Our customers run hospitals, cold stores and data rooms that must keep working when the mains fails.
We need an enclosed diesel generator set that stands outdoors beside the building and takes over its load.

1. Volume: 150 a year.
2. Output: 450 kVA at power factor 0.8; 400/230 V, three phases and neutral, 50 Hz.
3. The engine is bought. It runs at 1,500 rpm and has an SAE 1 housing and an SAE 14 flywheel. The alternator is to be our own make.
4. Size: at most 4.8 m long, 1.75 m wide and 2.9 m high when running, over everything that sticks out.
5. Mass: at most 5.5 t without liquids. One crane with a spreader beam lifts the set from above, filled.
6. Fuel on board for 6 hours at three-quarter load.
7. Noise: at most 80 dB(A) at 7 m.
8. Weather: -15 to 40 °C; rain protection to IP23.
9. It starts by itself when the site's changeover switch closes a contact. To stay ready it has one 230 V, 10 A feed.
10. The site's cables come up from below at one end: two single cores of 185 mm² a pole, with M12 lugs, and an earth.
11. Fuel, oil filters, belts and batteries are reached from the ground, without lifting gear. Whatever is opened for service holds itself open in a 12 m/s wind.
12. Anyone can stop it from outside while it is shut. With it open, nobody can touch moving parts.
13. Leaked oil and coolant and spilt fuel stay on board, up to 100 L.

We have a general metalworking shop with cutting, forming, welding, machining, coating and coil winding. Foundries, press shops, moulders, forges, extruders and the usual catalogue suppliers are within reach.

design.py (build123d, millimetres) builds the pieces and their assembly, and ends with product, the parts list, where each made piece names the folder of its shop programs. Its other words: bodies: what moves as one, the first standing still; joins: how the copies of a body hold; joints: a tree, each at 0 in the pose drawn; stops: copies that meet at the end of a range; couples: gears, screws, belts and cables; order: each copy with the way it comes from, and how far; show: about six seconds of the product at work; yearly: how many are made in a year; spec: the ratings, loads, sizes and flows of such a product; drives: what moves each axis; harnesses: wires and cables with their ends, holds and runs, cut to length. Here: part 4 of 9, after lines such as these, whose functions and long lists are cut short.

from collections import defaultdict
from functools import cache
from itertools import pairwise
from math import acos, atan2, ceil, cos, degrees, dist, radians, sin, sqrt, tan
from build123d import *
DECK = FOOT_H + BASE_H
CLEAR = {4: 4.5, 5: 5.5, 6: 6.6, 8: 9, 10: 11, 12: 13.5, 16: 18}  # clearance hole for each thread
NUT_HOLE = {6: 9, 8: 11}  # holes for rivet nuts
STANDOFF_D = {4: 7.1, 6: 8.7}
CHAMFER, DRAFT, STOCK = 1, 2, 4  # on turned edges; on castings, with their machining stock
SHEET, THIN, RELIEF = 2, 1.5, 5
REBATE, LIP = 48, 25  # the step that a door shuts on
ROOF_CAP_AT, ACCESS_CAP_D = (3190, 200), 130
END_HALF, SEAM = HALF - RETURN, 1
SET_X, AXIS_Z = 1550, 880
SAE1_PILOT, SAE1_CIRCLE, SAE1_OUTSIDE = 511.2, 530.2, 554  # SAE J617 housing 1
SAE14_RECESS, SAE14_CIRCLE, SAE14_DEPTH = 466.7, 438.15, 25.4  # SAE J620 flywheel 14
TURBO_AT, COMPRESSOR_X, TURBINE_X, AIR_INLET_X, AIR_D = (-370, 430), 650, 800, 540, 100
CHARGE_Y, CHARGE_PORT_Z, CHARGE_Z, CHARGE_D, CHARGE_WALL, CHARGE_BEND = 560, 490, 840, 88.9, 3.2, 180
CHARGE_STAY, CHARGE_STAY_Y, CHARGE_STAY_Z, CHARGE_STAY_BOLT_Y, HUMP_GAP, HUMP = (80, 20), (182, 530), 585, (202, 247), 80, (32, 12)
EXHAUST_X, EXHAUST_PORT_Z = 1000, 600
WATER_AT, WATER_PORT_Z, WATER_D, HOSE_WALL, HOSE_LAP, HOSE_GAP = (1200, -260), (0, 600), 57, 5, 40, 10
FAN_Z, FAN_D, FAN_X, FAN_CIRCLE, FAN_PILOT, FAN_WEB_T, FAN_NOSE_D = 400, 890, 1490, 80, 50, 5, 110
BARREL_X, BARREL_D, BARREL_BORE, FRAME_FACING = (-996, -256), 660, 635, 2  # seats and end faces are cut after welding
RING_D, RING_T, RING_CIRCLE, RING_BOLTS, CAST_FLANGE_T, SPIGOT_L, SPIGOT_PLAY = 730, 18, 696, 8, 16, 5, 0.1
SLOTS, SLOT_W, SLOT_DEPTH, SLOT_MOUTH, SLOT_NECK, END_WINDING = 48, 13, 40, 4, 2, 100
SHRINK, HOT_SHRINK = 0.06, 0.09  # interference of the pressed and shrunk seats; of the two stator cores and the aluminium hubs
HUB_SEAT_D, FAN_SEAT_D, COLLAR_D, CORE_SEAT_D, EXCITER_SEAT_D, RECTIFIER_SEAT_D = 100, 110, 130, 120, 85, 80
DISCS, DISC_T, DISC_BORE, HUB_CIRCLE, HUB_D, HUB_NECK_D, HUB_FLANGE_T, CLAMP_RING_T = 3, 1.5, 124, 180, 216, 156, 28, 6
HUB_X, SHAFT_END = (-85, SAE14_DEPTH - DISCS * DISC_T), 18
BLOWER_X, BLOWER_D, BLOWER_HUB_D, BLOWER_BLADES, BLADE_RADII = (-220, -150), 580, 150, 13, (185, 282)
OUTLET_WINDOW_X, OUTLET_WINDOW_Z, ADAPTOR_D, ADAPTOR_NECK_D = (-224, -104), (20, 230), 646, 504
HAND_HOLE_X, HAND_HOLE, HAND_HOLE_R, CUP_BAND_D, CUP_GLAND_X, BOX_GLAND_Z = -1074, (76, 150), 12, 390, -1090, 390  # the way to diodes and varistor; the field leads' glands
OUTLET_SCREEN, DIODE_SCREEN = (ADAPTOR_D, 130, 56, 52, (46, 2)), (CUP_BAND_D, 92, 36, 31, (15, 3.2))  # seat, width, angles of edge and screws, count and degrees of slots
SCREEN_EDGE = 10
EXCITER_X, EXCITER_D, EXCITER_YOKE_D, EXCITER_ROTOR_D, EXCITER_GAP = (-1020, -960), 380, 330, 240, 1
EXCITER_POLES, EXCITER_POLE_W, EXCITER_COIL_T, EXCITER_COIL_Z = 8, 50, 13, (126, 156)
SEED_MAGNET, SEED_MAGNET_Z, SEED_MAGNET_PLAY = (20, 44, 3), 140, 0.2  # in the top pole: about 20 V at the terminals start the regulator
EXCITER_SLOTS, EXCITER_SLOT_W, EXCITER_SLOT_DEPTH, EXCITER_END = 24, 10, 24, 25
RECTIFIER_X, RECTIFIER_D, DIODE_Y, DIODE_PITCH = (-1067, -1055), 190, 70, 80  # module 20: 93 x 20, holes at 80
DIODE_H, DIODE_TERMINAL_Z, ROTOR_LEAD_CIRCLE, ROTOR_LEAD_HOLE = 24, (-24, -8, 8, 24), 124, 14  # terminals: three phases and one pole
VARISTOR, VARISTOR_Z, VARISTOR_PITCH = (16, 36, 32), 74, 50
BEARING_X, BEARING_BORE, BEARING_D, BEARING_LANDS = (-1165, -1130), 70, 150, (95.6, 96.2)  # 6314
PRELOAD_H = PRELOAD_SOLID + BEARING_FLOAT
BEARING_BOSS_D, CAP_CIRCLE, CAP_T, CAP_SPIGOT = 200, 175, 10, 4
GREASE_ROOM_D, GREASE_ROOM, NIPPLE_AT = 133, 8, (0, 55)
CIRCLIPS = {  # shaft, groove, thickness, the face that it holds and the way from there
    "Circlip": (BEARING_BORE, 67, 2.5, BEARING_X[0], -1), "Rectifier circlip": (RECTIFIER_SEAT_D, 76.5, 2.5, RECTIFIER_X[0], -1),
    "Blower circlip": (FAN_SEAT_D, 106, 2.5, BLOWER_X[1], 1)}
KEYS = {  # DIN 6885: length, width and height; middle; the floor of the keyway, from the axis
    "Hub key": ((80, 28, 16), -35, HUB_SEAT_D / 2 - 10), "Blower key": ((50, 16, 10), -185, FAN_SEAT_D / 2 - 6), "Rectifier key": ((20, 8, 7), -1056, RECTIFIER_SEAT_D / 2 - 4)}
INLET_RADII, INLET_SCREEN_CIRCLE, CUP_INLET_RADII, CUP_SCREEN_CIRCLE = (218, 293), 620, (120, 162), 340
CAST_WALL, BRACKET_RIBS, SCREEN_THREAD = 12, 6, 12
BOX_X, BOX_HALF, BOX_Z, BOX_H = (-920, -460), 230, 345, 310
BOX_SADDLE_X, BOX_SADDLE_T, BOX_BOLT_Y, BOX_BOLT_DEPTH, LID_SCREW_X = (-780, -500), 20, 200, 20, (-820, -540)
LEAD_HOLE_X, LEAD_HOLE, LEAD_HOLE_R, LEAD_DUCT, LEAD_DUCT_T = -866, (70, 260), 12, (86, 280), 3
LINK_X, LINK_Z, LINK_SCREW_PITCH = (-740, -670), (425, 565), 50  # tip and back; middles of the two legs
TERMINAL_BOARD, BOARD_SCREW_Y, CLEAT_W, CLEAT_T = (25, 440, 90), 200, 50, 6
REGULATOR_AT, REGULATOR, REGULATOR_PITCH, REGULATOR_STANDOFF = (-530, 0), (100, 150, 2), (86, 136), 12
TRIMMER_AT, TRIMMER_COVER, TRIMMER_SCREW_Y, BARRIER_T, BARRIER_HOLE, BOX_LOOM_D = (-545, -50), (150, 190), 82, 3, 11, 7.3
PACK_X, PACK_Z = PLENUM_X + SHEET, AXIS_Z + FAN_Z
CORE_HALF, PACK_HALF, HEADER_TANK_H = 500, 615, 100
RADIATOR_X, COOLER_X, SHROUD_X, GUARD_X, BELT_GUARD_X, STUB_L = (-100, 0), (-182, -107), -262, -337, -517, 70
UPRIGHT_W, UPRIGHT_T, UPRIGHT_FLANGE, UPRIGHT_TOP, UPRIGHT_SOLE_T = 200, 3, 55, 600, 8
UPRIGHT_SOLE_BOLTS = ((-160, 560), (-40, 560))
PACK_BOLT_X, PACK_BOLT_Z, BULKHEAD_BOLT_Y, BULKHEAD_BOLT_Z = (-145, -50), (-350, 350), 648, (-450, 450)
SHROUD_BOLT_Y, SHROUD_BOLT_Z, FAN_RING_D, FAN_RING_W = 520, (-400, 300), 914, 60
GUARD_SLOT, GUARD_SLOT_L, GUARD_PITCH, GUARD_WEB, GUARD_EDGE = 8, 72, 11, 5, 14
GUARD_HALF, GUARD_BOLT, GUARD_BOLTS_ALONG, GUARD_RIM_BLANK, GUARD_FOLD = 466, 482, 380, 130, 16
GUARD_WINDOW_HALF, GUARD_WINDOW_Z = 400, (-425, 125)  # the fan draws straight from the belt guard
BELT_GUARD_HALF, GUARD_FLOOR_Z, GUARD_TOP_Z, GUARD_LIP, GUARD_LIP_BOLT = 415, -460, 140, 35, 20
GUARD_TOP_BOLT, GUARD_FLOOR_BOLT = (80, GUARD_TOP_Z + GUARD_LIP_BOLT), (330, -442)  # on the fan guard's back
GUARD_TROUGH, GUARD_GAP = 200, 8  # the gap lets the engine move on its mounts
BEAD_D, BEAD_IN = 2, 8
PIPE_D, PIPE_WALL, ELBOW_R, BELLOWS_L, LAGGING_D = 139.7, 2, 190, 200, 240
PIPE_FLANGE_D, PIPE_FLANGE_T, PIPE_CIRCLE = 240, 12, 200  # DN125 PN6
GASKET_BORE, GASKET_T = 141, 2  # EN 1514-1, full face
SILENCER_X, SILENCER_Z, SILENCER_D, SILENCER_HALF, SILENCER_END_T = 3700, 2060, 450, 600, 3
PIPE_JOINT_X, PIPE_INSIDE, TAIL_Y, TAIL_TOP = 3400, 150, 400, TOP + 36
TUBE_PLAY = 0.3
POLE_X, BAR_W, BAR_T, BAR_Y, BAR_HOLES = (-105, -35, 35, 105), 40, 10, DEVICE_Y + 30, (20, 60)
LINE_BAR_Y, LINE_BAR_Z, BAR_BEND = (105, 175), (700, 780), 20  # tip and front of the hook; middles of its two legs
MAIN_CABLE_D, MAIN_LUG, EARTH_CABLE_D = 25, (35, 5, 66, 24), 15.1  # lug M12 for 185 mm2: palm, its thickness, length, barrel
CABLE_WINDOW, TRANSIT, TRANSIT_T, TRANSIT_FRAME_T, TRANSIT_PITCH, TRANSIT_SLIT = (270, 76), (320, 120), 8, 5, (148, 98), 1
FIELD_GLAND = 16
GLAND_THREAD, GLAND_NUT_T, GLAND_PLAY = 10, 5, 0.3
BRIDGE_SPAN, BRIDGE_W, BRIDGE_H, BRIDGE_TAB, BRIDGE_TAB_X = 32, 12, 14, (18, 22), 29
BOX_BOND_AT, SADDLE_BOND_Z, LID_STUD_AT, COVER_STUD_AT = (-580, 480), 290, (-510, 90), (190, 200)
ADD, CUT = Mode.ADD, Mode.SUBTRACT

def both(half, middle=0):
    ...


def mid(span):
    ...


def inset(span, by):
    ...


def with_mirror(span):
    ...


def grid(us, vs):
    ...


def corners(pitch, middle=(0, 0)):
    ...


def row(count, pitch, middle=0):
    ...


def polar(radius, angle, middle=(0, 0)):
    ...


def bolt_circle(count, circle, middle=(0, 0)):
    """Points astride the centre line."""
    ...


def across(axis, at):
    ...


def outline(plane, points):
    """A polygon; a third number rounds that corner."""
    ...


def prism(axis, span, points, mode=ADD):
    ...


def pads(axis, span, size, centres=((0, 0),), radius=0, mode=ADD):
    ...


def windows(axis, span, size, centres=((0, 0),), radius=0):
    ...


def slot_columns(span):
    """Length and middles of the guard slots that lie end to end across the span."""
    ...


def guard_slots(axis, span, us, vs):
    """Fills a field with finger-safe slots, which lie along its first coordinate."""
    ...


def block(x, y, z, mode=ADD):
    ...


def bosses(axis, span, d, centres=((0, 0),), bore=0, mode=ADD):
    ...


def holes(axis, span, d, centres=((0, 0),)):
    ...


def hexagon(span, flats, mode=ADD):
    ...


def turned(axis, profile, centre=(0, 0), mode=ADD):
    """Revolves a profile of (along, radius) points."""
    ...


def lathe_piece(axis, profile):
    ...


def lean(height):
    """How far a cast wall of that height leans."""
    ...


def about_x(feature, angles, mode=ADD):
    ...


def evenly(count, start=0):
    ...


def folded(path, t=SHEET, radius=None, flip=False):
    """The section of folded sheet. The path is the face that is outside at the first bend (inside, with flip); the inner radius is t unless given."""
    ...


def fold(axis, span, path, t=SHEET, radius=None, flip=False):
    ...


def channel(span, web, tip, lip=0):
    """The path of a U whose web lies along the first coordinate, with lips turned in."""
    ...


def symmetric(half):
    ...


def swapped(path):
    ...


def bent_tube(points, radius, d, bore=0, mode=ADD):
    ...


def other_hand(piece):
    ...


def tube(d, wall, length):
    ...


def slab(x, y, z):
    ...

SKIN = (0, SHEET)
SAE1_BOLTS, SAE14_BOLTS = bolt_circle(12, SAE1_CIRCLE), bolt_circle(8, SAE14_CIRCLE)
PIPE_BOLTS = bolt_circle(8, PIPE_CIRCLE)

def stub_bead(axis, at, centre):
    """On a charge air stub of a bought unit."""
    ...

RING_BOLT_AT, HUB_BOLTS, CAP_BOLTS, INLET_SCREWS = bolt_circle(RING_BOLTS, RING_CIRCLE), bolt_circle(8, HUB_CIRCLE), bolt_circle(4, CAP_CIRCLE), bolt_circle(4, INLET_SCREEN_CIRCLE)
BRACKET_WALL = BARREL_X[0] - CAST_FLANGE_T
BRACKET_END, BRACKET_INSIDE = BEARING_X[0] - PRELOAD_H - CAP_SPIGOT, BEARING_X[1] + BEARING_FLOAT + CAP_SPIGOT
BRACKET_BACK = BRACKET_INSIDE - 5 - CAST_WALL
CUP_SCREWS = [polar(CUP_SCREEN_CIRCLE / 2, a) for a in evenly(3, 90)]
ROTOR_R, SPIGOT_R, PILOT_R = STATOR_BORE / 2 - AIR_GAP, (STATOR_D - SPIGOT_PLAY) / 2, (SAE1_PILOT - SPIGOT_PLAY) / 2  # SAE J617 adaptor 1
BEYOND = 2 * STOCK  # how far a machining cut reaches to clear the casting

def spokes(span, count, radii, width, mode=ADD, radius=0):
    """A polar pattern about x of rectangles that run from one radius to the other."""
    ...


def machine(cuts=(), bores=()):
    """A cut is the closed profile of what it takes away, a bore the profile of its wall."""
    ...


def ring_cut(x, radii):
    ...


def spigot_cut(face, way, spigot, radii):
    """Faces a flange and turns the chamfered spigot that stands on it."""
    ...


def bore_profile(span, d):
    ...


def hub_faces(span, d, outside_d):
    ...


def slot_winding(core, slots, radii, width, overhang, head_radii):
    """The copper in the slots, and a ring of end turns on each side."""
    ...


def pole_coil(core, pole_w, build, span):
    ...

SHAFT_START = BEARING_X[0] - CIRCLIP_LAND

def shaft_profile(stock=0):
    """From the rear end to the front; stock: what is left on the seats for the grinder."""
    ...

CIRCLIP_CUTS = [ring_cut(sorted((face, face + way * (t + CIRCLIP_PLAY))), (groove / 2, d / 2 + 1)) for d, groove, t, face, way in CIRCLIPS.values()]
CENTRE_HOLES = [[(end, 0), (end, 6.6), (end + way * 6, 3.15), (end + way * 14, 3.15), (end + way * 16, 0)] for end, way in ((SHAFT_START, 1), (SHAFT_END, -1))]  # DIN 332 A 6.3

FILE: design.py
def make_rotor_shaft():
    with BuildPart() as part:
        turned("X", [(SHAFT_START, 0), *shaft_profile(), (SHAFT_END, 0)])
        machine([*CIRCLIP_CUTS, *CENTRE_HOLES])
        for size, x, floor in KEYS.values():
            windows("Z", (floor, COLLAR_D), size[:2], [(x, 0)], size[1] / 2 - 0.5)
    return part.part


def make_circlip(name):
    _, bore, t, face, way = CIRCLIPS[name]
    span = sorted((face, face + way * t))
    with BuildPart() as part:
        bosses("X", span, bore + 11, [(0, -1)])
        pads("X", span, (24, 10), [(0, bore / 2 + 3)], 3)
        holes("X", span, bore)
        windows("X", span, (5, 20), [(0, bore / 2)])
        holes("X", span, 3, grid(both(7), [bore / 2 + 4]))
    return part.part


def make_key(name):
    size, x, floor = KEYS[name]
    with BuildPart() as part:
        pads("Z", (floor, floor + size[2]), size[:2], [(x, 0)], size[1] / 2 - 0.5)
    return part.part


def keyway_size(name):
    """In a hub: its width, and its top from the axis."""
    size, _, floor = KEYS[name]
    return size[1], floor + size[2] + 0.4


def keyway(name, span):
    width, top = keyway_size(name)
    block(span, both(width / 2), (0, top), CUT)


HUB_END, HUB_SPIGOT_R = SAE14_DEPTH + 3, (DISC_BORE - SPIGOT_PLAY) / 2
HUB_FLANGE_X, HUB_NECK_R = HUB_X[1] - HUB_FLANGE_T, HUB_NECK_D / 2
HUB_BACK = [(HUB_X[0], HUB_NECK_R - CHAMFER), (HUB_X[0] + CHAMFER, HUB_NECK_R), (HUB_FLANGE_X, HUB_NECK_R, 2), (HUB_FLANGE_X, HUB_D / 2 - CHAMFER), (HUB_FLANGE_X + CHAMFER, HUB_D / 2)]
HUB_FRONT = [(HUB_END, HUB_SPIGOT_R - CHAMFER), (HUB_END - CHAMFER, HUB_SPIGOT_R), (HUB_X[1], HUB_SPIGOT_R), (HUB_X[1], HUB_D / 2 - CHAMFER), (HUB_X[1] - CHAMFER, HUB_D / 2)]
HUB_BORE = bore_profile((HUB_X[0], HUB_END), HUB_SEAT_D)


def make_coupling_hub():
    with BuildPart() as part:
        turned("X", HUB_BACK + HUB_FRONT[::-1] + HUB_BORE[::-1])
        keyway("Hub key", (HUB_X[0], HUB_END))
        holes("X", (HUB_FLANGE_X, HUB_X[1]), 16, HUB_BOLTS)
    return part.part


def make_coupling_disc():
    with BuildPart() as part:
        bosses("X", (0, DISC_T), SAE14_RECESS - SPIGOT_PLAY, bore=DISC_BORE)  # SAE J620 disc 14
        holes("X", (0, DISC_T), CLEAR[12], SAE14_BOLTS)
        holes("X", (0, DISC_T), 16.5, HUB_BOLTS)
    return part.part


def make_clamp_ring():
    with BuildPart() as part:
        bosses("X", (0, CLAMP_RING_T), HUB_D, bore=DISC_BORE + 0.5)
        holes("X", (0, CLAMP_RING_T), 16.5, HUB_BOLTS)
    return part.part


BLOWER_BACK, BLOWER_BORES = BLOWER_X[1] - 1, [bore_profile(BLOWER_X, FAN_SEAT_D)]
BLOWER_CUTS = [*hub_faces(BLOWER_X, FAN_SEAT_D, BLOWER_HUB_D + 2 * BEYOND), ring_cut(inset(BLOWER_X, -2 * BEYOND), (BLOWER_D / 2, BLOWER_D / 2 + 2 * BEYOND))]

def blower_casting():
    """The back plate thickens toward the hub, which feeds it."""
    (nose, tail), back = inset(BLOWER_X, -STOCK), BLOWER_BACK
    bore, hub, rim = FAN_SEAT_D / 2 - STOCK, BLOWER_HUB_D / 2, BLOWER_D / 2 + STOCK
    with BuildPart() as blade:
        with BuildSketch(across("X", back - 1).reverse()):
            with Locations((mid(BLADE_RADII), 0)):
                SlotOverall(BLADE_RADII[1] - BLADE_RADII[0], 8.5)
        extrude(amount=back - 1 - BLOWER_X[0], taper=DRAFT)
    with BuildPart() as part:
        turned("X", [(nose, bore), (nose, hub), (back - 16, hub + lean(back - nose), 8), (back - 7, rim - 1), (back, rim), (back, hub + 9, 3), (tail, hub + 6),
                     (tail, bore), (back, bore - lean(back - nose))])
        about_x(blade.part, evenly(BLOWER_BLADES, 10))
        plate = part.faces().filter_by(GeomType.CONE).sort_by(SortBy.AREA)[-1]
        fillet([edge for edge in plate.edges() if edge.geom_type not in (GeomType.CIRCLE, GeomType.LINE)], 3)
    return part.part


def make_blower():
    """The alternator's radial fan."""
    with BuildPart() as part:
        add(blower_casting())
        machine(BLOWER_CUTS, BLOWER_BORES)
        keyway("Blower key", BLOWER_X)
    return part.part


def screen_seats(screen, x, angle):
    """The mouths of a rolled screen's two screw holes, z outward."""
    d, _, _, screw_angle, _ = screen
    return [Pos(X=x) * Rot(X=a) * Pos(Z=d / 2) for a in both(screw_angle, angle)]


OUTLET_SEATS = [seat for angle in (90, -90) for seat in screen_seats(OUTLET_SCREEN, mid(OUTLET_WINDOW_X), angle)]
HAND_HOLE_SEATS = screen_seats(DIODE_SCREEN, HAND_HOLE_X, 90)
ADAPTOR_SEAT = BARREL_X[1] + CAST_FLANGE_T
ADAPTOR_CUTS = [
    spigot_cut(BARREL_X[1], -1, SPIGOT_R, (SPIGOT_R - 20, RING_D / 2 + BEYOND)),
    ring_cut(inset((BARREL_X[1], ADAPTOR_SEAT), -BEYOND), (RING_D / 2, RING_D / 2 + 2 * BEYOND)),
    ring_cut((ADAPTOR_SEAT, ADAPTOR_SEAT + BEYOND), (RING_CIRCLE / 2 - 16, RING_D / 2 + BEYOND)),
    spigot_cut(0, 1, PILOT_R, (PILOT_R - 25, SAE1_OUTSIDE / 2 + BEYOND)),
    ring_cut((-CAST_FLANGE_T - BEYOND, -CAST_FLANGE_T), (SAE1_CIRCLE / 2 - 11, SAE1_OUTSIDE / 2 + BEYOND))]
ADAPTOR_INSIDE = [(BARREL_X[1] - SPIGOT_L - STOCK, ADAPTOR_D / 2 - 11), (-100, ADAPTOR_D / 2 - 15, 10), (-70, ADAPTOR_NECK_D / 2 - 10, 16),
                  (SPIGOT_L + STOCK, ADAPTOR_NECK_D / 2 - 13)]


def adaptor_casting():
    neck, drum, rim, flange = ADAPTOR_NECK_D / 2, ADAPTOR_D / 2, RING_D / 2 + STOCK, SAE1_OUTSIDE / 2
    back, seat, under = BARREL_X[1] - STOCK, ADAPTOR_SEAT + STOCK, -CAST_FLANGE_T - STOCK
    with BuildPart() as part:
        turned("X", [*ADAPTOR_INSIDE, (SPIGOT_L + STOCK, PILOT_R + STOCK), (STOCK, PILOT_R + STOCK + 1, 4), (STOCK, flange), (under, flange), (under, neck, 4),
                     (-62, neck, 10), (-92, drum, 12), (seat, drum, 6), (seat, rim + 1), (back, rim), (back, SPIGOT_R + STOCK + 1, 4), (back - SPIGOT_L, SPIGOT_R + STOCK)])
        windows("Y", both(RING_D), [b - a for a, b in (OUTLET_WINDOW_X, OUTLET_WINDOW_Z)], grid([mid(OUTLET_WINDOW_X)], both(mid(OUTLET_WINDOW_Z))), 12)
    return part.part


def make_adaptor():
    with BuildPart() as part:
        add(adaptor_casting())
        machine(ADAPTOR_CUTS)
        holes("X", (-CAST_FLANGE_T, 0), CLEAR[10], SAE1_BOLTS)
        holes("X", (BARREL_X[1], ADAPTOR_SEAT), CLEAR[12], RING_BOLT_AT)
        with Locations(*OUTLET_SEATS):
            Cylinder(3, 2 * CAST_FLANGE_T, mode=CUT)  # M6 for the screens
    return part.part


def rolled_screen(d, width, angle, screw_angle, slots):
    """Rolled about x, its middle on +z."""
    length, columns = slot_columns(both(width / 2 - SCREEN_EDGE))
    with BuildPart() as part:
        revolve(outline(Plane.XZ.rotated((-angle, 0, 0)), ring_cut(both(width / 2), (d / 2, d / 2 + THIN))), Axis.X, 2 * angle)
        with Locations(*(Rot(X=a) * Pos(x, 0, d / 2) for x, a in grid(columns, row(*slots)))):
            Box(length, GUARD_SLOT, 10, mode=CUT)
        with Locations(*(Rot(X=a) * Pos(Z=d / 2) for a in both(screw_angle))):
            Cylinder(CLEAR[6] / 2, 10, mode=CUT)
    return part.part


def make_outlet_screen():
    return rolled_screen(*OUTLET_SCREEN)


def make_diode_screen():
    """Covers the hand hole; barring the engine brings each diode module and the varistor under it."""
    return rolled_screen(*DIODE_SCREEN)


CUP_R = EXCITER_D / 2 + CAST_WALL - 1
BRACKET_CUTS = [
    spigot_cut(BARREL_X[0], 1, SPIGOT_R, (INLET_RADII[1] + STOCK, RING_D / 2 + BEYOND)),
    ring_cut(inset((BRACKET_WALL, BARREL_X[0]), -BEYOND), (RING_D / 2, RING_D / 2 + 2 * BEYOND)),
    ring_cut((EXCITER_X[1], EXCITER_X[1] + BEYOND), (EXCITER_D / 2 - BEYOND, CUP_R + BEYOND)),
    *hub_faces((BRACKET_END, BRACKET_INSIDE), BEARING_D, BEARING_BOSS_D),
    ring_cut((BRACKET_BACK - BEYOND, HAND_HOLE_X + DIODE_SCREEN[1] / 2 + 2), (CUP_BAND_D / 2, CUP_R + BEYOND)),
    ring_cut((BRACKET_WALL - BEYOND, BRACKET_WALL), (CUP_R + 7, RING_D / 2 + BEYOND))]
BRACKET_BORES = [[(EXCITER_X[0], EXCITER_D / 2), *bore_profile(EXCITER_X, EXCITER_D)[2:]], bore_profile((BRACKET_END, BRACKET_INSIDE), BEARING_D)]
BRACKET_OUTSIDE = [(BRACKET_END - STOCK, BEARING_D / 2 - STOCK), (BRACKET_END - STOCK, BEARING_BOSS_D / 2), (BRACKET_BACK, BEARING_BOSS_D / 2 + lean(BRACKET_BACK - BRACKET_END), 6),
                   (BRACKET_BACK, CUP_R - lean(BRACKET_WALL - BRACKET_BACK), 14), (BRACKET_WALL - STOCK, CUP_R, 6), (BRACKET_WALL - STOCK, RING_D / 2 + STOCK)]


def cast_rib(root, height, radii):
    """Along z, on a wall across x."""
    half = [(root - 1, 11), (root, 11), (root, 5 + lean(height), 4), (root + height, 5, 3)]
    with BuildPart() as part:
        prism("Z", radii, half + [(x, -y, *r) for x, y, *r in half[::-1]])
    return part.part


def cup_pocket(span, radii):
    """The room between two ribs of the cup's floor, about y."""
    with BuildPart() as part:
        with BuildSketch(across("X", span[0])) as sketch:
            Circle(radii[1])
            Circle(radii[0], mode=CUT)
            apex = (5 / sin(radians(180 / BRACKET_RIBS)), 0)
            Polygon(apex, *(polar(2 * radii[1], a, apex) for a in both(180 / BRACKET_RIBS)), align=None, mode=Mode.INTERSECT)
            fillet(sketch.vertices(), 10)
        extrude(amount=span[1] - span[0], taper=-DRAFT)
        fillet(part.faces().sort_by(Axis.X)[0].edges(), 4)
    return part.part


def end_bracket_casting():
    face, web, pad, floor, mouth = BARREL_X[0] + STOCK, BRACKET_WALL + 10, BRACKET_INSIDE + STOCK, BRACKET_BACK + CAST_WALL, EXCITER_X[1] + STOCK
    bore, boss, seat, rim, land = BEARING_D / 2 - STOCK, BEARING_BOSS_D / 2, EXCITER_D / 2 - STOCK, RING_D / 2 + STOCK, INLET_RADII[1] + 8
    crest, wall = floor + 16, seat - lean(mouth - floor)
    with BuildPart() as part:
        turned("X", [*BRACKET_OUTSIDE, (face, rim + 1), (face, SPIGOT_R + STOCK + 1, 4), (face + SPIGOT_L, SPIGOT_R + STOCK), (face + SPIGOT_L, land + 1), (web, land, 5),
                     (web, CUP_R + lean(mouth - web), 6), (mouth, CUP_R), (mouth, seat), (crest, wall, 4), (crest, boss + 40, 10), (pad, boss + 20, 10), (pad, bore)])
        about_x(cast_rib(web, 9, (CUP_R - 3, land + 3)), evenly(BRACKET_RIBS))
        about_x(cup_pocket((floor, crest + 1), (boss + 5, wall - 6)), evenly(BRACKET_RIBS), CUT)
        for inside, radii, arc_size in ((web, INLET_RADII, 33), (floor, CUP_INLET_RADII, 26)):
            with BuildSketch(across("X", inside + 1).reverse()):
                with BuildLine(mode=Mode.PRIVATE):
                    arc = CenterArc((0, 0), mid(radii), -arc_size / 2, arc_size)
                with PolarLocations(0, BRACKET_RIBS):
                    SlotArc(arc, radii[1] - radii[0])
            extrude(amount=CAST_FLANGE_T + 1, taper=DRAFT, mode=CUT)
    return part.part


def make_end_bracket():
    with BuildPart() as part:
        add(end_bracket_casting())
        machine(BRACKET_CUTS, BRACKET_BORES)
        holes("X", (BRACKET_WALL, BARREL_X[0]), CLEAR[12], RING_BOLT_AT)
        holes("X", (BRACKET_END, BRACKET_INSIDE), CLEAR[8], CAP_BOLTS)
        holes("X", (BRACKET_WALL, BRACKET_WALL + SCREEN_THREAD), 6, INLET_SCREWS)
        holes("X", (BRACKET_BACK, BRACKET_BACK + SCREEN_THREAD), 6, CUP_SCREWS)
        windows("Y", (-CUP_R, -BEARING_D), HAND_HOLE, [(HAND_HOLE_X, 0)], HAND_HOLE_R)
        holes("Z", (CUP_BAND_D / 2 - CAST_FLANGE_T, CUP_R), FIELD_GLAND, [(CUP_GLAND_X, 0)])
        with Locations(*HAND_HOLE_SEATS):
            Cylinder(3, 2 * CAST_FLANGE_T, mode=CUT)  # M6 for the screen
    return part.part


def ring_screen(radii, slots, circle, screws_at):
    with BuildPart() as part:
        with BuildSketch(Plane.YZ):
            Circle(circle / 2 + 12)
            Circle(radii[0] - 8, mode=CUT)
            with PolarLocations(mid(radii), slots):
                Rectangle(radii[1] - radii[0], GUARD_SLOT, mode=CUT)
            with Locations(*screws_at):
                Circle(CLEAR[6] / 2, mode=CUT)
        extrude(amount=THIN)
    return part.part


def make_inlet_screen():
    return ring_screen(INLET_RADII, 100, INLET_SCREEN_CIRCLE, INLET_SCREWS)


def make_exciter_screen():
    return ring_screen(CUP_INLET_RADII, 54, CUP_SCREEN_CIRCLE, CUP_SCREWS)


def cap_profile(back, face, nose):
    """The outside of a bearing cap, from its spigot's nose to its back."""
    way, spigot, rim = (1 if nose > face else -1), (BEARING_D - SPIGOT_PLAY) / 2, BEARING_BOSS_D / 2
    return [(nose, spigot - CHAMFER), (nose - way * CHAMFER, spigot), (face, spigot), (face, rim), (back + way * CHAMFER, rim), (back, rim - CHAMFER)]


OUTER_CAP_X = (BRACKET_END - CAP_T, BRACKET_END, BRACKET_END + CAP_SPIGOT)  # back, face, nose
INNER_CAP_X = (BRACKET_INSIDE + CAP_T, BRACKET_INSIDE, BRACKET_INSIDE - CAP_SPIGOT)
OUTER_CAP_ROOM = [(OUTER_CAP_X[2], GREASE_ROOM_D / 2), (OUTER_CAP_X[2] - GREASE_ROOM, GREASE_ROOM_D / 2, 2), (OUTER_CAP_X[2] - GREASE_ROOM, 0)]
INNER_CAP_ROOM = [(INNER_CAP_X[2], GREASE_ROOM_D / 2), (BRACKET_INSIDE, GREASE_ROOM_D / 2, 2), *((x, RECTIFIER_SEAT_D / 2 + 0.5) for x in INNER_CAP_X[1::-1])]


def make_bearing_cap():
    with BuildPart() as part:
        turned("X", [*cap_profile(*OUTER_CAP_X), (OUTER_CAP_X[0], 0), *OUTER_CAP_ROOM[::-1]])
        holes("X", OUTER_CAP_X[:2], CLEAR[8], CAP_BOLTS)
        holes("X", OUTER_CAP_X[:2], 6, [NIPPLE_AT])
    return part.part


def make_grease_nipple():
    with BuildPart() as part:
        hexagon((0, 3), 7)
        turned("Z", [(-5, 0.75), (-5, 3), (3, 3), (5, 2.4), (7, 3.25, 2), (10, 2), (10, 0.75)])
    return part.part


def make_inner_bearing_cap():
    """Keeps the grease from the rectifier."""
    with BuildPart() as part:
        turned("X", cap_profile(*INNER_CAP_X) + INNER_CAP_ROOM[::-1])
        holes("X", INNER_CAP_X[:2], 8, CAP_BOLTS)
    return part.part


def make_preload_washer():
    return tube(BEARING_D - 1, 8, PRELOAD_H)  # the room that its waves fill


def make_bearing_inner_ring():
    return tube(BEARING_LANDS[0], (BEARING_LANDS[0] - BEARING_BORE) / 2, BEARING_X[1] - BEARING_X[0])


def make_bearing_outer_ring():
    return tube(BEARING_D, (BEARING_D - BEARING_LANDS[1]) / 2, BEARING_X[1] - BEARING_X[0])


def make_exciter_field_core():
    with BuildPart() as part:
        bosses("X", EXCITER_X, EXCITER_D + HOT_SHRINK, bore=EXCITER_YOKE_D)
        spokes(EXCITER_X, EXCITER_POLES, (EXCITER_ROTOR_D / 2 - 10, EXCITER_YOKE_D / 2 + 5), EXCITER_POLE_W)
        holes("X", EXCITER_X, EXCITER_ROTOR_D + 2 * EXCITER_GAP)
        windows("X", EXCITER_X, [size + SEED_MAGNET_PLAY for size in SEED_MAGNET[1:]], [(0, SEED_MAGNET_Z + SEED_MAGNET_PLAY / 2)])
    return part.part


def make_exciter_magnet():
    """Magnetised through its thickness, the way that the coil drives the pole."""
    return slab(both(SEED_MAGNET[0] / 2, mid(EXCITER_X)), both(SEED_MAGNET[1] / 2), both(SEED_MAGNET[2] / 2, SEED_MAGNET_Z))


def make_exciter_coil():
    return pole_coil(EXCITER_X, EXCITER_POLE_W, EXCITER_COIL_T, EXCITER_COIL_Z)


EXCITER_SLOT_RADII = (EXCITER_ROTOR_D / 2 - SLOT_NECK - EXCITER_SLOT_DEPTH, EXCITER_ROTOR_D / 2 - SLOT_NECK)
ROTOR_LEAD_HOLES = bolt_circle(4, ROTOR_LEAD_CIRCLE)  # two for the field leads, two for air


def make_exciter_rotor_core():
    with BuildPart() as part:
        with BuildSketch(across("X", EXCITER_X[0])):
            Circle(EXCITER_ROTOR_D / 2)
            Circle(EXCITER_SEAT_D / 2, mode=CUT)
            with PolarLocations(mid(EXCITER_SLOT_RADII), EXCITER_SLOTS):
                Rectangle(EXCITER_SLOT_DEPTH, EXCITER_SLOT_W, mode=CUT)
            with PolarLocations(EXCITER_ROTOR_D / 2, EXCITER_SLOTS):
                Rectangle(4 * SLOT_NECK, SLOT_MOUTH, mode=CUT)
            with Locations(*ROTOR_LEAD_HOLES):
                Circle(ROTOR_LEAD_HOLE / 2, mode=CUT)
        extrude(amount=EXCITER_X[1] - EXCITER_X[0])
    return part.part


def make_exciter_winding():
    with BuildPart() as part:
        slot_winding(EXCITER_X, EXCITER_SLOTS, EXCITER_SLOT_RADII, EXCITER_SLOT_W, EXCITER_END, (EXCITER_SLOT_RADII[0] - 5, EXCITER_SLOT_RADII[1] + 0.5))
    return part.part


DIODE_SCREWS, DIODE_EAR_T = grid(both(DIODE_Y), both(DIODE_PITCH / 2)), 6
RECTIFIER_SCREWS = DIODE_SCREWS + grid(both(VARISTOR_PITCH / 2), [VARISTOR_Z])
RECTIFIER_RIM = [(RECTIFIER_X[0], RECTIFIER_D / 2 - CHAMFER), *((x, RECTIFIER_D / 2) for x in inset(RECTIFIER_X, CHAMFER)), (RECTIFIER_X[1], RECTIFIER_D / 2 - CHAMFER)]
RECTIFIER_BORE = bore_profile(RECTIFIER_X, RECTIFIER_SEAT_D)


def make_rectifier_plate():
    with BuildPart() as part:
        turned("X", RECTIFIER_RIM + RECTIFIER_BORE[::-1])
        holes("X", RECTIFIER_X, 5, RECTIFIER_SCREWS)
        holes("X", RECTIFIER_X, ROTOR_LEAD_HOLE, ROTOR_LEAD_HOLES)
        keyway("Rectifier key", RECTIFIER_X)
    return part.part


def make_diode_module():
    with BuildPart() as part:
        pads("X", (-DIODE_EAR_T, 0), (20, 93), radius=3)
        pads("X", (-DIODE_H, 0), (20, 66))
        bosses("X", (-DIODE_H - 4, -DIODE_H), 8, grid([0], DIODE_TERMINAL_Z))  # terminal screws
        holes("X", (-DIODE_EAR_T, 0), 6.3, grid([0], both(DIODE_PITCH / 2)))
    return part.part


def make_varistor():
    """Across the field: it takes the surges that would break the diodes down."""
    with BuildPart() as part:
        pads("X", (-DIODE_EAR_T, 0), (VARISTOR_PITCH + 12, 14), radius=3)
        pads("X", (-VARISTOR[0], 0), VARISTOR[1:], radius=4)
        holes("X", (-DIODE_EAR_T, 0), CLEAR[5], grid(both(VARISTOR_PITCH / 2), [0]))
    return part.part


BOX_FLOOR, BOX_TOP, BOX_Y = (BOX_Z, BOX_Z + SHEET), BOX_Z + BOX_H, both(BOX_HALF)
BOX_BOLTS, LID_SCREWS = grid(BOX_SADDLE_X, both(BOX_BOLT_Y)), grid(LID_SCREW_X, [BOX_Z + BOX_H - 16])
BOARD_X = (LINK_X[1], LINK_X[1] + TERMINAL_BOARD[0])
BARRIER_X, BOX_LOOM_Z = (BOARD_X[1], BOARD_X[1] + BARRIER_T), BOX_FLOOR[1] + BRIDGE_H + BOX_LOOM_D / 2
TRIMMER_SCREWS = grid(TRIMMER_AT[:1], both(TRIMMER_SCREW_Y, TRIMMER_AT[1]))
LINK_SCREWS, BOARD_SCREWS = (grid(ys, both(LINK_SCREW_PITCH / 2, mid(LINK_Z))) for ys in (POLE_X, both(BOARD_SCREW_Y)))
LUG_AXIS = (BAR_T + MAIN_LUG[3]) / 2  # from the middle of the bar; two lugs lie back to back on it
TRANSIT_WAYS, TRANSIT_SCREWS = grid(POLE_X, both(LUG_AXIS)), grid(row(3, TRANSIT_PITCH[0]), both(TRANSIT_PITCH[1] / 2))


def cable_window(axis, span, z):
    windows(axis, span, CABLE_WINDOW, [(0, z)], 10)
    holes(axis, span, CLEAR[6], [(u, z + v) for u, v in TRANSIT_SCREWS])


def make_terminal_box():
    with BuildPart() as part:
        fold("X", inset(BOX_X, RELIEF), channel(BOX_Y, BOX_Z, BOX_TOP))
        fold("Y", inset(BOX_Y, RELIEF), channel(BOX_X, BOX_Z, BOX_TOP))
        holes("Z", BOX_FLOOR, CLEAR[8], BOX_BOLTS)
        holes("Z", BOX_FLOOR, STANDOFF_D[4], corners(REGULATOR_PITCH, REGULATOR_AT))
        windows("Z", BOX_FLOOR, LEAD_HOLE, [(LEAD_HOLE_X, 0)], LEAD_HOLE_R)
        cable_window("X", (BOX_X[0], BOX_X[0] + SHEET), LINK_Z[1])
        holes("X", (BOX_X[0], BOX_X[0] + SHEET), FIELD_GLAND + GLAND_PLAY, [(0, BOX_GLAND_Z)])
        holes("Y", BOX_Y, NUT_HOLE[6], LID_SCREWS)
        holes("Y", (BOX_HALF - SHEET, BOX_HALF), CLEAR[8], [BOX_BOND_AT])  # the earth bolt's, bare on both faces
    return part.part


def make_terminal_box_lid():
    x, y, top = inset(BOX_X, -SHEET - 0.5), inset(BOX_Y, -SHEET), BOX_TOP + 2 * SHEET
    with BuildPart() as part:
        fold("X", inset(x, RELIEF), channel(y, top, top - 34))
        fold("Y", inset(y, RELIEF), channel(x, top, top - 34))
        holes("Y", y, CLEAR[6], LID_SCREWS)
        holes("Z", (BOX_TOP, top), ACCESS_CAP_D, [TRIMMER_AT])
        holes("Z", (BOX_TOP, top), NUT_HOLE[6], TRIMMER_SCREWS)
    return part.part


def make_trimmer_cover():
    with BuildPart() as part:
        pads("Z", SKIN, TRIMMER_COVER, [TRIMMER_AT], 20)
        holes("Z", SKIN, CLEAR[6], TRIMMER_SCREWS)
    return part.part


def make_link_barrier():
    """From floor to lid: it parts the regulator's bay from the 400 V links."""
    half, low = BOX_HALF - SHEET - SEAM, BOX_FLOOR[1] + SEAM
    with BuildPart() as part:
        prism("X", BARRIER_X, symmetric([(half, low, RELIEF), (half, BOX_TOP, RELIEF)]))
        holes("X", BARRIER_X, CLEAR[8], BOARD_SCREWS)
        holes("X", BARRIER_X, BARRIER_HOLE, [(0, BOX_LOOM_Z)])
    return part.part


def make_lead_grommet():
    """Edge trim round the hole in the box's floor."""
    with BuildPart() as part:
        pads("Z", SKIN, LEAD_HOLE, radius=LEAD_HOLE_R)
        for lip in ((-2, 0), (SHEET, SHEET + 2)):
            pads("Z", lip, (LEAD_HOLE[0] + 3, LEAD_HOLE[1] + 3), radius=LEAD_HOLE_R + 1.5)
        windows("Z", (-2, SHEET + 2), (LEAD_HOLE[0] - 6, LEAD_HOLE[1] - 6), radius=LEAD_HOLE_R - 3)
    return part.part


def make_cable_transit():
    """A rubber plate that grips and seals the eight main cables; no steel lies between them. They come with their lugs on, and are pressed in through the slits."""
    with BuildPart() as part:
        pads("Y", (0, TRANSIT_T), TRANSIT)
        holes("Y", (0, TRANSIT_T), MAIN_CABLE_D, TRANSIT_WAYS)
        windows("Y", (0, TRANSIT_T), (TRANSIT_SLIT, TRANSIT[1]), grid(POLE_X, both(LUG_AXIS + TRANSIT[1] / 2)))
        holes("Y", (0, TRANSIT_T), CLEAR[6], TRANSIT_SCREWS)
    return part.part


def transit_frame_blank():
    with BuildPart() as part:
        pads("Y", (0, TRANSIT_FRAME_T), TRANSIT, radius=10)
        windows("Y", (0, TRANSIT_FRAME_T), CABLE_WINDOW, radius=10)
    return part.part


def make_transit_frame():
    with BuildPart() as part:
        add(transit_frame_blank())
        holes("Y", (0, TRANSIT_FRAME_T), 6, TRANSIT_SCREWS)
    return part.part


CLEAT_TAPS = grid([0], both(LINK_SCREW_PITCH / 2, mid(LINK_Z)))


def board_cleat_blank():
    """Welded into the corner of floor and side."""
    wall, floor, top = BOX_HALF - SHEET - BOARD_SCREW_Y, BOX_FLOOR[1], mid(LINK_Z) + TERMINAL_BOARD[2] / 2
    with BuildPart() as part:
        prism("X", both(CLEAT_T / 2), [(wall - CLEAT_W, floor), (wall - RELIEF, floor), (wall, floor + RELIEF), (wall, top), (wall - CLEAT_W, top, 10)])
    return part.part


def make_board_cleat():
    with BuildPart() as part:
        add(board_cleat_blank())
        holes("X", both(CLEAT_T / 2), 8, CLEAT_TAPS)
    return part.part


def make_terminal_board():
    with BuildPart() as part:
        pads("X", BOARD_X, TERMINAL_BOARD[1:], [(0, mid(LINK_Z))])
        holes("X", BOARD_X, CLEAR[8], BOARD_SCREWS)
        holes("X", BOARD_X, 8, LINK_SCREWS)
    return part.part


def bent_bar(points):
    """Flat bar, bent the easy way along these points of its middle."""
    first, second, third = (Vector(point) for point in points[:3])
    with BuildLine() as path:
        FilletPolyline(*points, radius=BAR_BEND)
    with BuildSketch(Plane(first, third - second, second - first)) as section:
        Rectangle(BAR_T, BAR_W)
    sweep(section.sketch, path.wire())


LINK_PATH = [(x, 0, z) for z, x in channel(LINK_Z, LINK_X[1] - BAR_T / 2, LINK_X[0])]
LINK_BOLT_X = LINK_X[0] + BAR_HOLES[0]


def make_terminal_link():
    """The stator's leads end on the lower leg, the output cables on the upper."""
    with BuildPart() as part:
        bent_bar(LINK_PATH)
        holes("Z", inset(LINK_Z, -BAR_T), CLEAR[12], [(LINK_BOLT_X, 0)])
        holes("X", (LINK_X[1] - BAR_T, LINK_X[1]), CLEAR[8], CLEAT_TAPS)
    return part.part


def make_cable_lug():
    """As crimped on its conductor. The palm lies on z = 0, and the cable leaves along x."""
    palm, t, length, d = MAIN_LUG
    with BuildPart() as part:
        prism("Z", (0, t), [(-palm / 2, -palm / 2, 12), (palm / 2, -palm / 2), (palm, -d / 4), (palm, d / 4), (palm / 2, palm / 2), (-palm / 2, palm / 2, 12)])
        bosses("X", (palm / 2, length), d, [(0, d / 2)])
        prism("Y", both(d), [(palm / 2, t), (palm - 4, d), (palm / 2, d)], CUT)
        holes("Z", (0, t), 13)
    return part.part


def make_regulator_board():
    with BuildPart() as part:
        pads("Z", (0, REGULATOR[2]), REGULATOR[:2])
        holes("Z", (0, REGULATOR[2]), CLEAR[4], corners(REGULATOR_PITCH))
    return part.part


# ================================================================ cooling pack
PACK_BOLTS = grid(PACK_BOLT_X, PACK_BOLT_Z)
HEADER_Z_MID = CORE_HALF + HEADER_TANK_H / 2
CHARGE_STUBS = grid(both(CHARGE_Y), [CHARGE_Z - FAN_Z])
UPRIGHT_FOOT = DECK - PACK_Z
GUARD_BOLTS = grid([GUARD_BOLT], both(GUARD_BOLTS_ALONG)) + grid([100], both(GUARD_BOLT))
BOTH_GUARD_BOLTS = GUARD_BOLTS + [(-y, z) for y, z in GUARD_BOLTS]


def side_taps(x):
    return [(10, "Y", (side * PACK_HALF, side * (PACK_HALF - 20)), grid([x], PACK_BOLT_Z)) for side in (-1, 1)]


RADIATOR_TAPS = side_taps(PACK_BOLT_X[1])
COOLER_TAPS = side_taps(PACK_BOLT_X[0]) + [(8, "X", (COOLER_X[0], COOLER_X[0] + 18), grid(both(SHROUD_BOLT_Y), SHROUD_BOLT_Z))]


def make_radiator():
    top, stubs, cap = CORE_HALF + HEADER_TANK_H, grid([WATER_AT[1]], both(HEADER_Z_MID)), (ROOF_CAP_AT[0] - PACK_X, ROOF_CAP_AT[1])
    with BuildPart() as part:
        block(RADIATOR_X, both(PACK_HALF), both(top))
        pads("Y", both(200, cap[1]), (160, 190), [(cap[0] + 30, top + 85)], 25)  # expansion tank
        turned("Z", [(top, 0), (top, 24), (top + 200, 24), (top + 200, 32), (top + 215, 32, 5), (top + 215, 0)], cap)  # pressure cap
        bent_tube([(*cap, top + 191), (cap[0], cap[1] + 212, top + 191), (cap[0], cap[1] + 212, top + 20)], 30, 10, 7)  # overflow
        bosses("X", (cap[0] - 56, cap[0]), 36, [(cap[1], top + 100)])  # sight glass
        turned("Z", [(-top, 0), (-top, 12), (-top - 20, 12), (-top - 20, 6), (-top - 45, 6), (-top - 45, 0)], (mid(RADIATOR_X), -WATER_AT[1]))  # drain cock
        bosses("X", (RADIATOR_X[0] - STUB_L, RADIATOR_X[0]), WATER_D, stubs)
        holes("X", (RADIATOR_X[0] - STUB_L, mid(RADIATOR_X)), WATER_D - 6, stubs)
        for thread, axis, span, centres in RADIATOR_TAPS:
            holes(axis, span, thread, centres)
        windows("X", RADIATOR_X, (11, 2 * CORE_HALF), grid(row(62, 16), [0]))  # air ways between the tubes
    return part.part


def make_charge_cooler():
    with BuildPart() as part:
        block(COOLER_X, both(PACK_HALF), both(CORE_HALF))
        bosses("X", (COOLER_X[0] - STUB_L, COOLER_X[0]), CHARGE_D, CHARGE_STUBS)
        holes("X", (COOLER_X[0] - STUB_L, mid(COOLER_X)), CHARGE_D - 8, CHARGE_STUBS)
        for stub in CHARGE_STUBS:
            stub_bead("X", COOLER_X[0] - STUB_L + BEAD_IN, stub)
        for thread, axis, span, centres in COOLER_TAPS:
            holes(axis, span, thread, centres)
        windows("X", COOLER_X, (2 * CORE_HALF - 10, 24), grid([0], row(28, 35)))  # air ways between the tubes
    return part.part


def make_far_upright():
    with BuildPart() as part:
        fold("Z", (UPRIGHT_FOOT + UPRIGHT_SOLE_T, UPRIGHT_TOP), channel((-UPRIGHT_W, 0), PACK_HALF, PACK_HALF + UPRIGHT_FLANGE), UPRIGHT_T)
        holes("Y", (PACK_HALF, PACK_HALF + UPRIGHT_T), CLEAR[10], PACK_BOLTS)
        holes("X", (-UPRIGHT_T, 0), CLEAR[8], grid([BULKHEAD_BOLT_Y], BULKHEAD_BOLT_Z))
    return part.part


def make_near_upright():
    return other_hand(make_far_upright())


def make_upright_sole():
    span = (UPRIGHT_SOLE_BOLTS[0][1] - 30, PACK_HALF + UPRIGHT_FLANGE + UPRIGHT_T)
    with BuildPart() as part:
        pads("Z", (0, UPRIGHT_SOLE_T), (UPRIGHT_W, span[1] - span[0]), [(0, mid(span))], 8)
        holes("Z", (0, UPRIGHT_SOLE_T), CLEAR[12], [(x + UPRIGHT_W / 2, y) for x, y in UPRIGHT_SOLE_BOLTS])
    return part.part


def make_shroud():
    edge, web, seat = both(CORE_HALF), (SHROUD_X, SHROUD_X + SHEET), COOLER_X[0] - SHEET
    with BuildPart() as part:
        fold("Z", inset(edge, RELIEF), swapped(channel(edge, SHROUD_X, COOLER_X[0] - RELIEF)))
        fold("Y", inset(edge, RELIEF), swapped(channel(edge, SHROUD_X, COOLER_X[0] - SEAM)))
        for y, tip in zip(edge, both(SHROUD_BOLT_Y + 15)):
            fold("Z", inset(SHROUD_BOLT_Z, -40), [(seat - LIP, y), (seat, y), (seat, tip)], flip=True)
        holes("X", web, FAN_RING_D + 2 * SHEET + 0.4)
        holes("X", web, NUT_HOLE[6], BOTH_GUARD_BOLTS)
        holes("X", (seat, COOLER_X[0]), CLEAR[8], grid(both(SHROUD_BOLT_Y), SHROUD_BOLT_Z))
    return part.part


def make_fan_ring():
    return tube(FAN_RING_D + 2 * SHEET, SHEET, FAN_RING_W)

def make_far_fan_guard():
    """One half. Its rim is blank where the blades' tips pass closest."""
    z, back, seat, rim = both(GUARD_HALF), (GUARD_X, GUARD_X + SHEET), SHROUD_X - SHEET, CORE_HALF - RELIEF
    wall, depth, along = (GUARD_HALF - SHEET, GUARD_HALF), inset((GUARD_X, seat), GUARD_EDGE), (GUARD_RIM_BLANK, GUARD_HALF - GUARD_EDGE)
    upper = (GUARD_TOP_Z + GUARD_LIP, along[1])
    with BuildPart() as part:
        fold("Z", inset(z, RELIEF), [(GUARD_X, SEAM), (GUARD_X, GUARD_HALF), (seat, GUARD_HALF), (seat, rim)])
        fold("Y", (SEAM, GUARD_HALF - RELIEF), [(seat, -rim), *swapped(channel(z, GUARD_X, seat)), (seat, rim)], flip=True)
        block(back, (0, SEAM + RELIEF), upper, CUT)
        fold("Z", inset(upper, RELIEF), [(back[1], GUARD_EDGE), (back[1], SEAM), (GUARD_X - GUARD_FOLD, SEAM)])  # stiffens the seam
        windows("X", back, (2 * GUARD_WINDOW_HALF, GUARD_WINDOW_Z[1] - GUARD_WINDOW_Z[0]), [(0, mid(GUARD_WINDOW_Z))], 10)
        holes("X", (seat, SHROUD_X), CLEAR[6], GUARD_BOLTS)
        holes("X", back, NUT_HOLE[6], [GUARD_TOP_BOLT, GUARD_FLOOR_BOLT])
        guard_slots("X", back, (GUARD_EDGE, along[1]), upper)
        for sheet, field in zip(with_mirror(wall), with_mirror(along)):
            guard_slots("Z", sheet, depth, along)
            guard_slots("Y", wall, depth, field)
    return part.part


def make_near_fan_guard():
    return other_hand(make_far_fan_guard())


GUARD_SIDE, GUARD_FIELD_X = BELT_GUARD_HALF - SHEET, inset((BELT_GUARD_X, GUARD_X - RELIEF), GUARD_EDGE)
GUARD_SIDE_BOLTS = grid([mid(GUARD_FIELD_X)], inset((GUARD_FLOOR_Z, GUARD_TOP_Z), -GUARD_LIP_BOLT))


def make_belt_guard_top():
    """Its front flange also stiffens the fan guard's back."""
    under, tip = GUARD_TOP_Z - SHEET, GUARD_TOP_Z + GUARD_LIP
    with BuildPart() as part:
        fold("X", (BELT_GUARD_X, GUARD_X - RELIEF), channel(both(GUARD_SIDE), under, tip))
        fold("Y", both(GUARD_SIDE - RELIEF), [(BELT_GUARD_X, under), (GUARD_X, under), (GUARD_X, tip)])
        holes("X", (GUARD_X - SHEET, GUARD_X), CLEAR[6], symmetric([GUARD_TOP_BOLT]))
        holes("Y", both(GUARD_SIDE), NUT_HOLE[6], GUARD_SIDE_BOLTS[1:])
        guard_slots("Z", (under, GUARD_TOP_Z), GUARD_FIELD_X, both(GUARD_SIDE - GUARD_EDGE))
    return part.part


def make_belt_guard_side():
    """Two screws free it, and it comes out through a front door: the way to belts and tensioners."""
    sheet = (GUARD_SIDE, BELT_GUARD_HALF)
    with BuildPart() as part:
        fold("Z", inset((GUARD_FLOOR_Z, GUARD_TOP_Z), -GUARD_LIP), channel((BELT_GUARD_X, GUARD_X - SEAM), GUARD_SIDE, GUARD_SIDE + GUARD_FOLD))
        holes("Y", sheet, CLEAR[6], GUARD_SIDE_BOLTS)
        guard_slots("Y", sheet, GUARD_FIELD_X, inset((GUARD_FLOOR_Z, GUARD_TOP_Z), RELIEF))
    return part.part


GUARD_FLOOR_X, TROUGH_Z = (BELT_GUARD_X, GUARD_X - SHEET), -FAN_Z - GUARD_TROUGH


def make_belt_guard_floor():
    """Passes over the bottom hose and dips under the crankshaft's damper."""
    half = [(GUARD_SIDE, GUARD_FLOOR_Z - GUARD_LIP), (GUARD_SIDE, GUARD_FLOOR_Z), (GUARD_TROUGH - SHEET, GUARD_FLOOR_Z), (GUARD_TROUGH - SHEET, TROUGH_Z + SHEET)]
    with BuildPart() as part:
        fold("X", GUARD_FLOOR_X, symmetric(half))
        for lip, wing in zip(with_mirror((GUARD_SIDE - SHEET, GUARD_SIDE)), with_mirror((GUARD_TROUGH, GUARD_SIDE))):
            holes("Y", lip, NUT_HOLE[6], GUARD_SIDE_BOLTS[:1])
            guard_slots("Z", (GUARD_FLOOR_Z - SHEET, GUARD_FLOOR_Z), GUARD_FIELD_X, inset(wing, GUARD_EDGE))
        guard_slots("Z", (TROUGH_Z, TROUGH_Z + SHEET), GUARD_FIELD_X, both(GUARD_TROUGH - GUARD_EDGE))
    return part.part


def make_trough_end():
    """Closes the trough, and carries the floor on the fan guard's back."""
    sheet, under = (GUARD_FLOOR_X[1], GUARD_X), GUARD_FLOOR_Z - SHEET
    with BuildPart() as part:
        prism("X", sheet, symmetric([(GUARD_TROUGH, TROUGH_Z), (GUARD_TROUGH, under), (GUARD_WINDOW_HALF, under), (GUARD_WINDOW_HALF, GUARD_WINDOW_Z[0], 5)]))
        holes("X", sheet, CLEAR[6], symmetric([GUARD_FLOOR_BOLT]))
    return part.part


CHARGE_END_X = PACK_X - SET_X + COOLER_X[0] - STUB_L - HUMP_GAP
CHARGE_RISE, CHARGE_RUN = CHARGE_Z - CHARGE_PORT_Z - HOSE_GAP, CHARGE_END_X - COMPRESSOR_X
HOSE_END_X = PACK_X - SET_X + RADIATOR_X[0] - STUB_L + HOSE_LAP


def make_charge_pipe():
    with BuildPart() as part:
        bent_tube([(0, 0, -CHARGE_RISE), (0, 0, 0), (CHARGE_RUN, 0, 0)], CHARGE_BEND, CHARGE_D, CHARGE_D - 2 * CHARGE_WALL)
    return part.part


def make_hose_bead():
    """A wire ring welded on near a pipe's end, so that the boost can't push the hose off."""
    with BuildPart() as part:
        Torus((CHARGE_D + BEAD_D) / 2, BEAD_D / 2)
    return part.part


def make_charge_hose():
    return tube(CHARGE_D + 2 * HOSE_WALL, HOSE_WALL, 2 * HOSE_LAP + HOSE_GAP)


def make_hump_hose():
    """Its two humps take the engine's movement against the cooler."""
    r, length, (width, height) = CHARGE_D / 2, 2 * HOSE_LAP + HUMP_GAP, HUMP
    humps = [point for z in row(2, HUMP_GAP / 2, length / 2) for point in ((z - width / 2, r), (z, r + height), (z + width / 2, r))]
    return lathe_piece("Z", folded([(0, r), *humps, (length, r)], HOSE_WALL, 3))


def charge_stay_blank():
    with BuildPart() as part:
        block(both(CHARGE_STAY[0] / 2), CHARGE_STAY_Y, (0, CHARGE_STAY[1]))
        holes("Z", (0, CHARGE_STAY[1]), CHARGE_D, [(0, CHARGE_Y)])
    return part.part


def make_charge_pipe_stay():
    """Welded to a charge pipe and bolted to the head: it takes the pipe's weight and the thrust of the boost."""
    with BuildPart() as part:
        add(charge_stay_blank())
        holes("Z", (0, CHARGE_STAY[1]), CLEAR[12], grid([0], CHARGE_STAY_BOLT_Y))
    return part.part


def coolant_hose(start_z, run_z):
    with BuildPart() as part:
        bent_tube([(0, 0, start_z), (0, 0, run_z), (HOSE_END_X - WATER_AT[0], 0, run_z)], 100, WATER_D + 2 * HOSE_WALL, WATER_D)
    return part.part


def make_top_hose():
    return coolant_hose(WATER_PORT_Z[1] - HOSE_LAP, FAN_Z + HEADER_Z_MID)


def make_bottom_hose():
    return coolant_hose(WATER_PORT_Z[0] + HOSE_LAP, FAN_Z - HEADER_Z_MID)


# ================================================================ exhaust
PIPE_SET_BACK = 4  # a tube ends this far behind its flange's face
RISE = SILENCER_Z - AXIS_Z - EXHAUST_PORT_Z - GASKET_T
RUN = PIPE_JOINT_X - SET_X - EXHAUST_X
RISER_L = (RISE - ELBOW_R - BELLOWS_L - PIPE_SET_BACK) / 2
LAGGING_Z = RISE - ELBOW_R - RISER_L + 10
SILENCER_BORE = SILENCER_D - 2 * SHEET


def make_pipe_flange():
    with BuildPart() as part:
        bosses("Z", (0, PIPE_FLANGE_T), PIPE_FLANGE_D, bore=PIPE_D + TUBE_PLAY)
        holes("Z", (0, PIPE_FLANGE_T), CLEAR[16], PIPE_BOLTS)
    return part.part
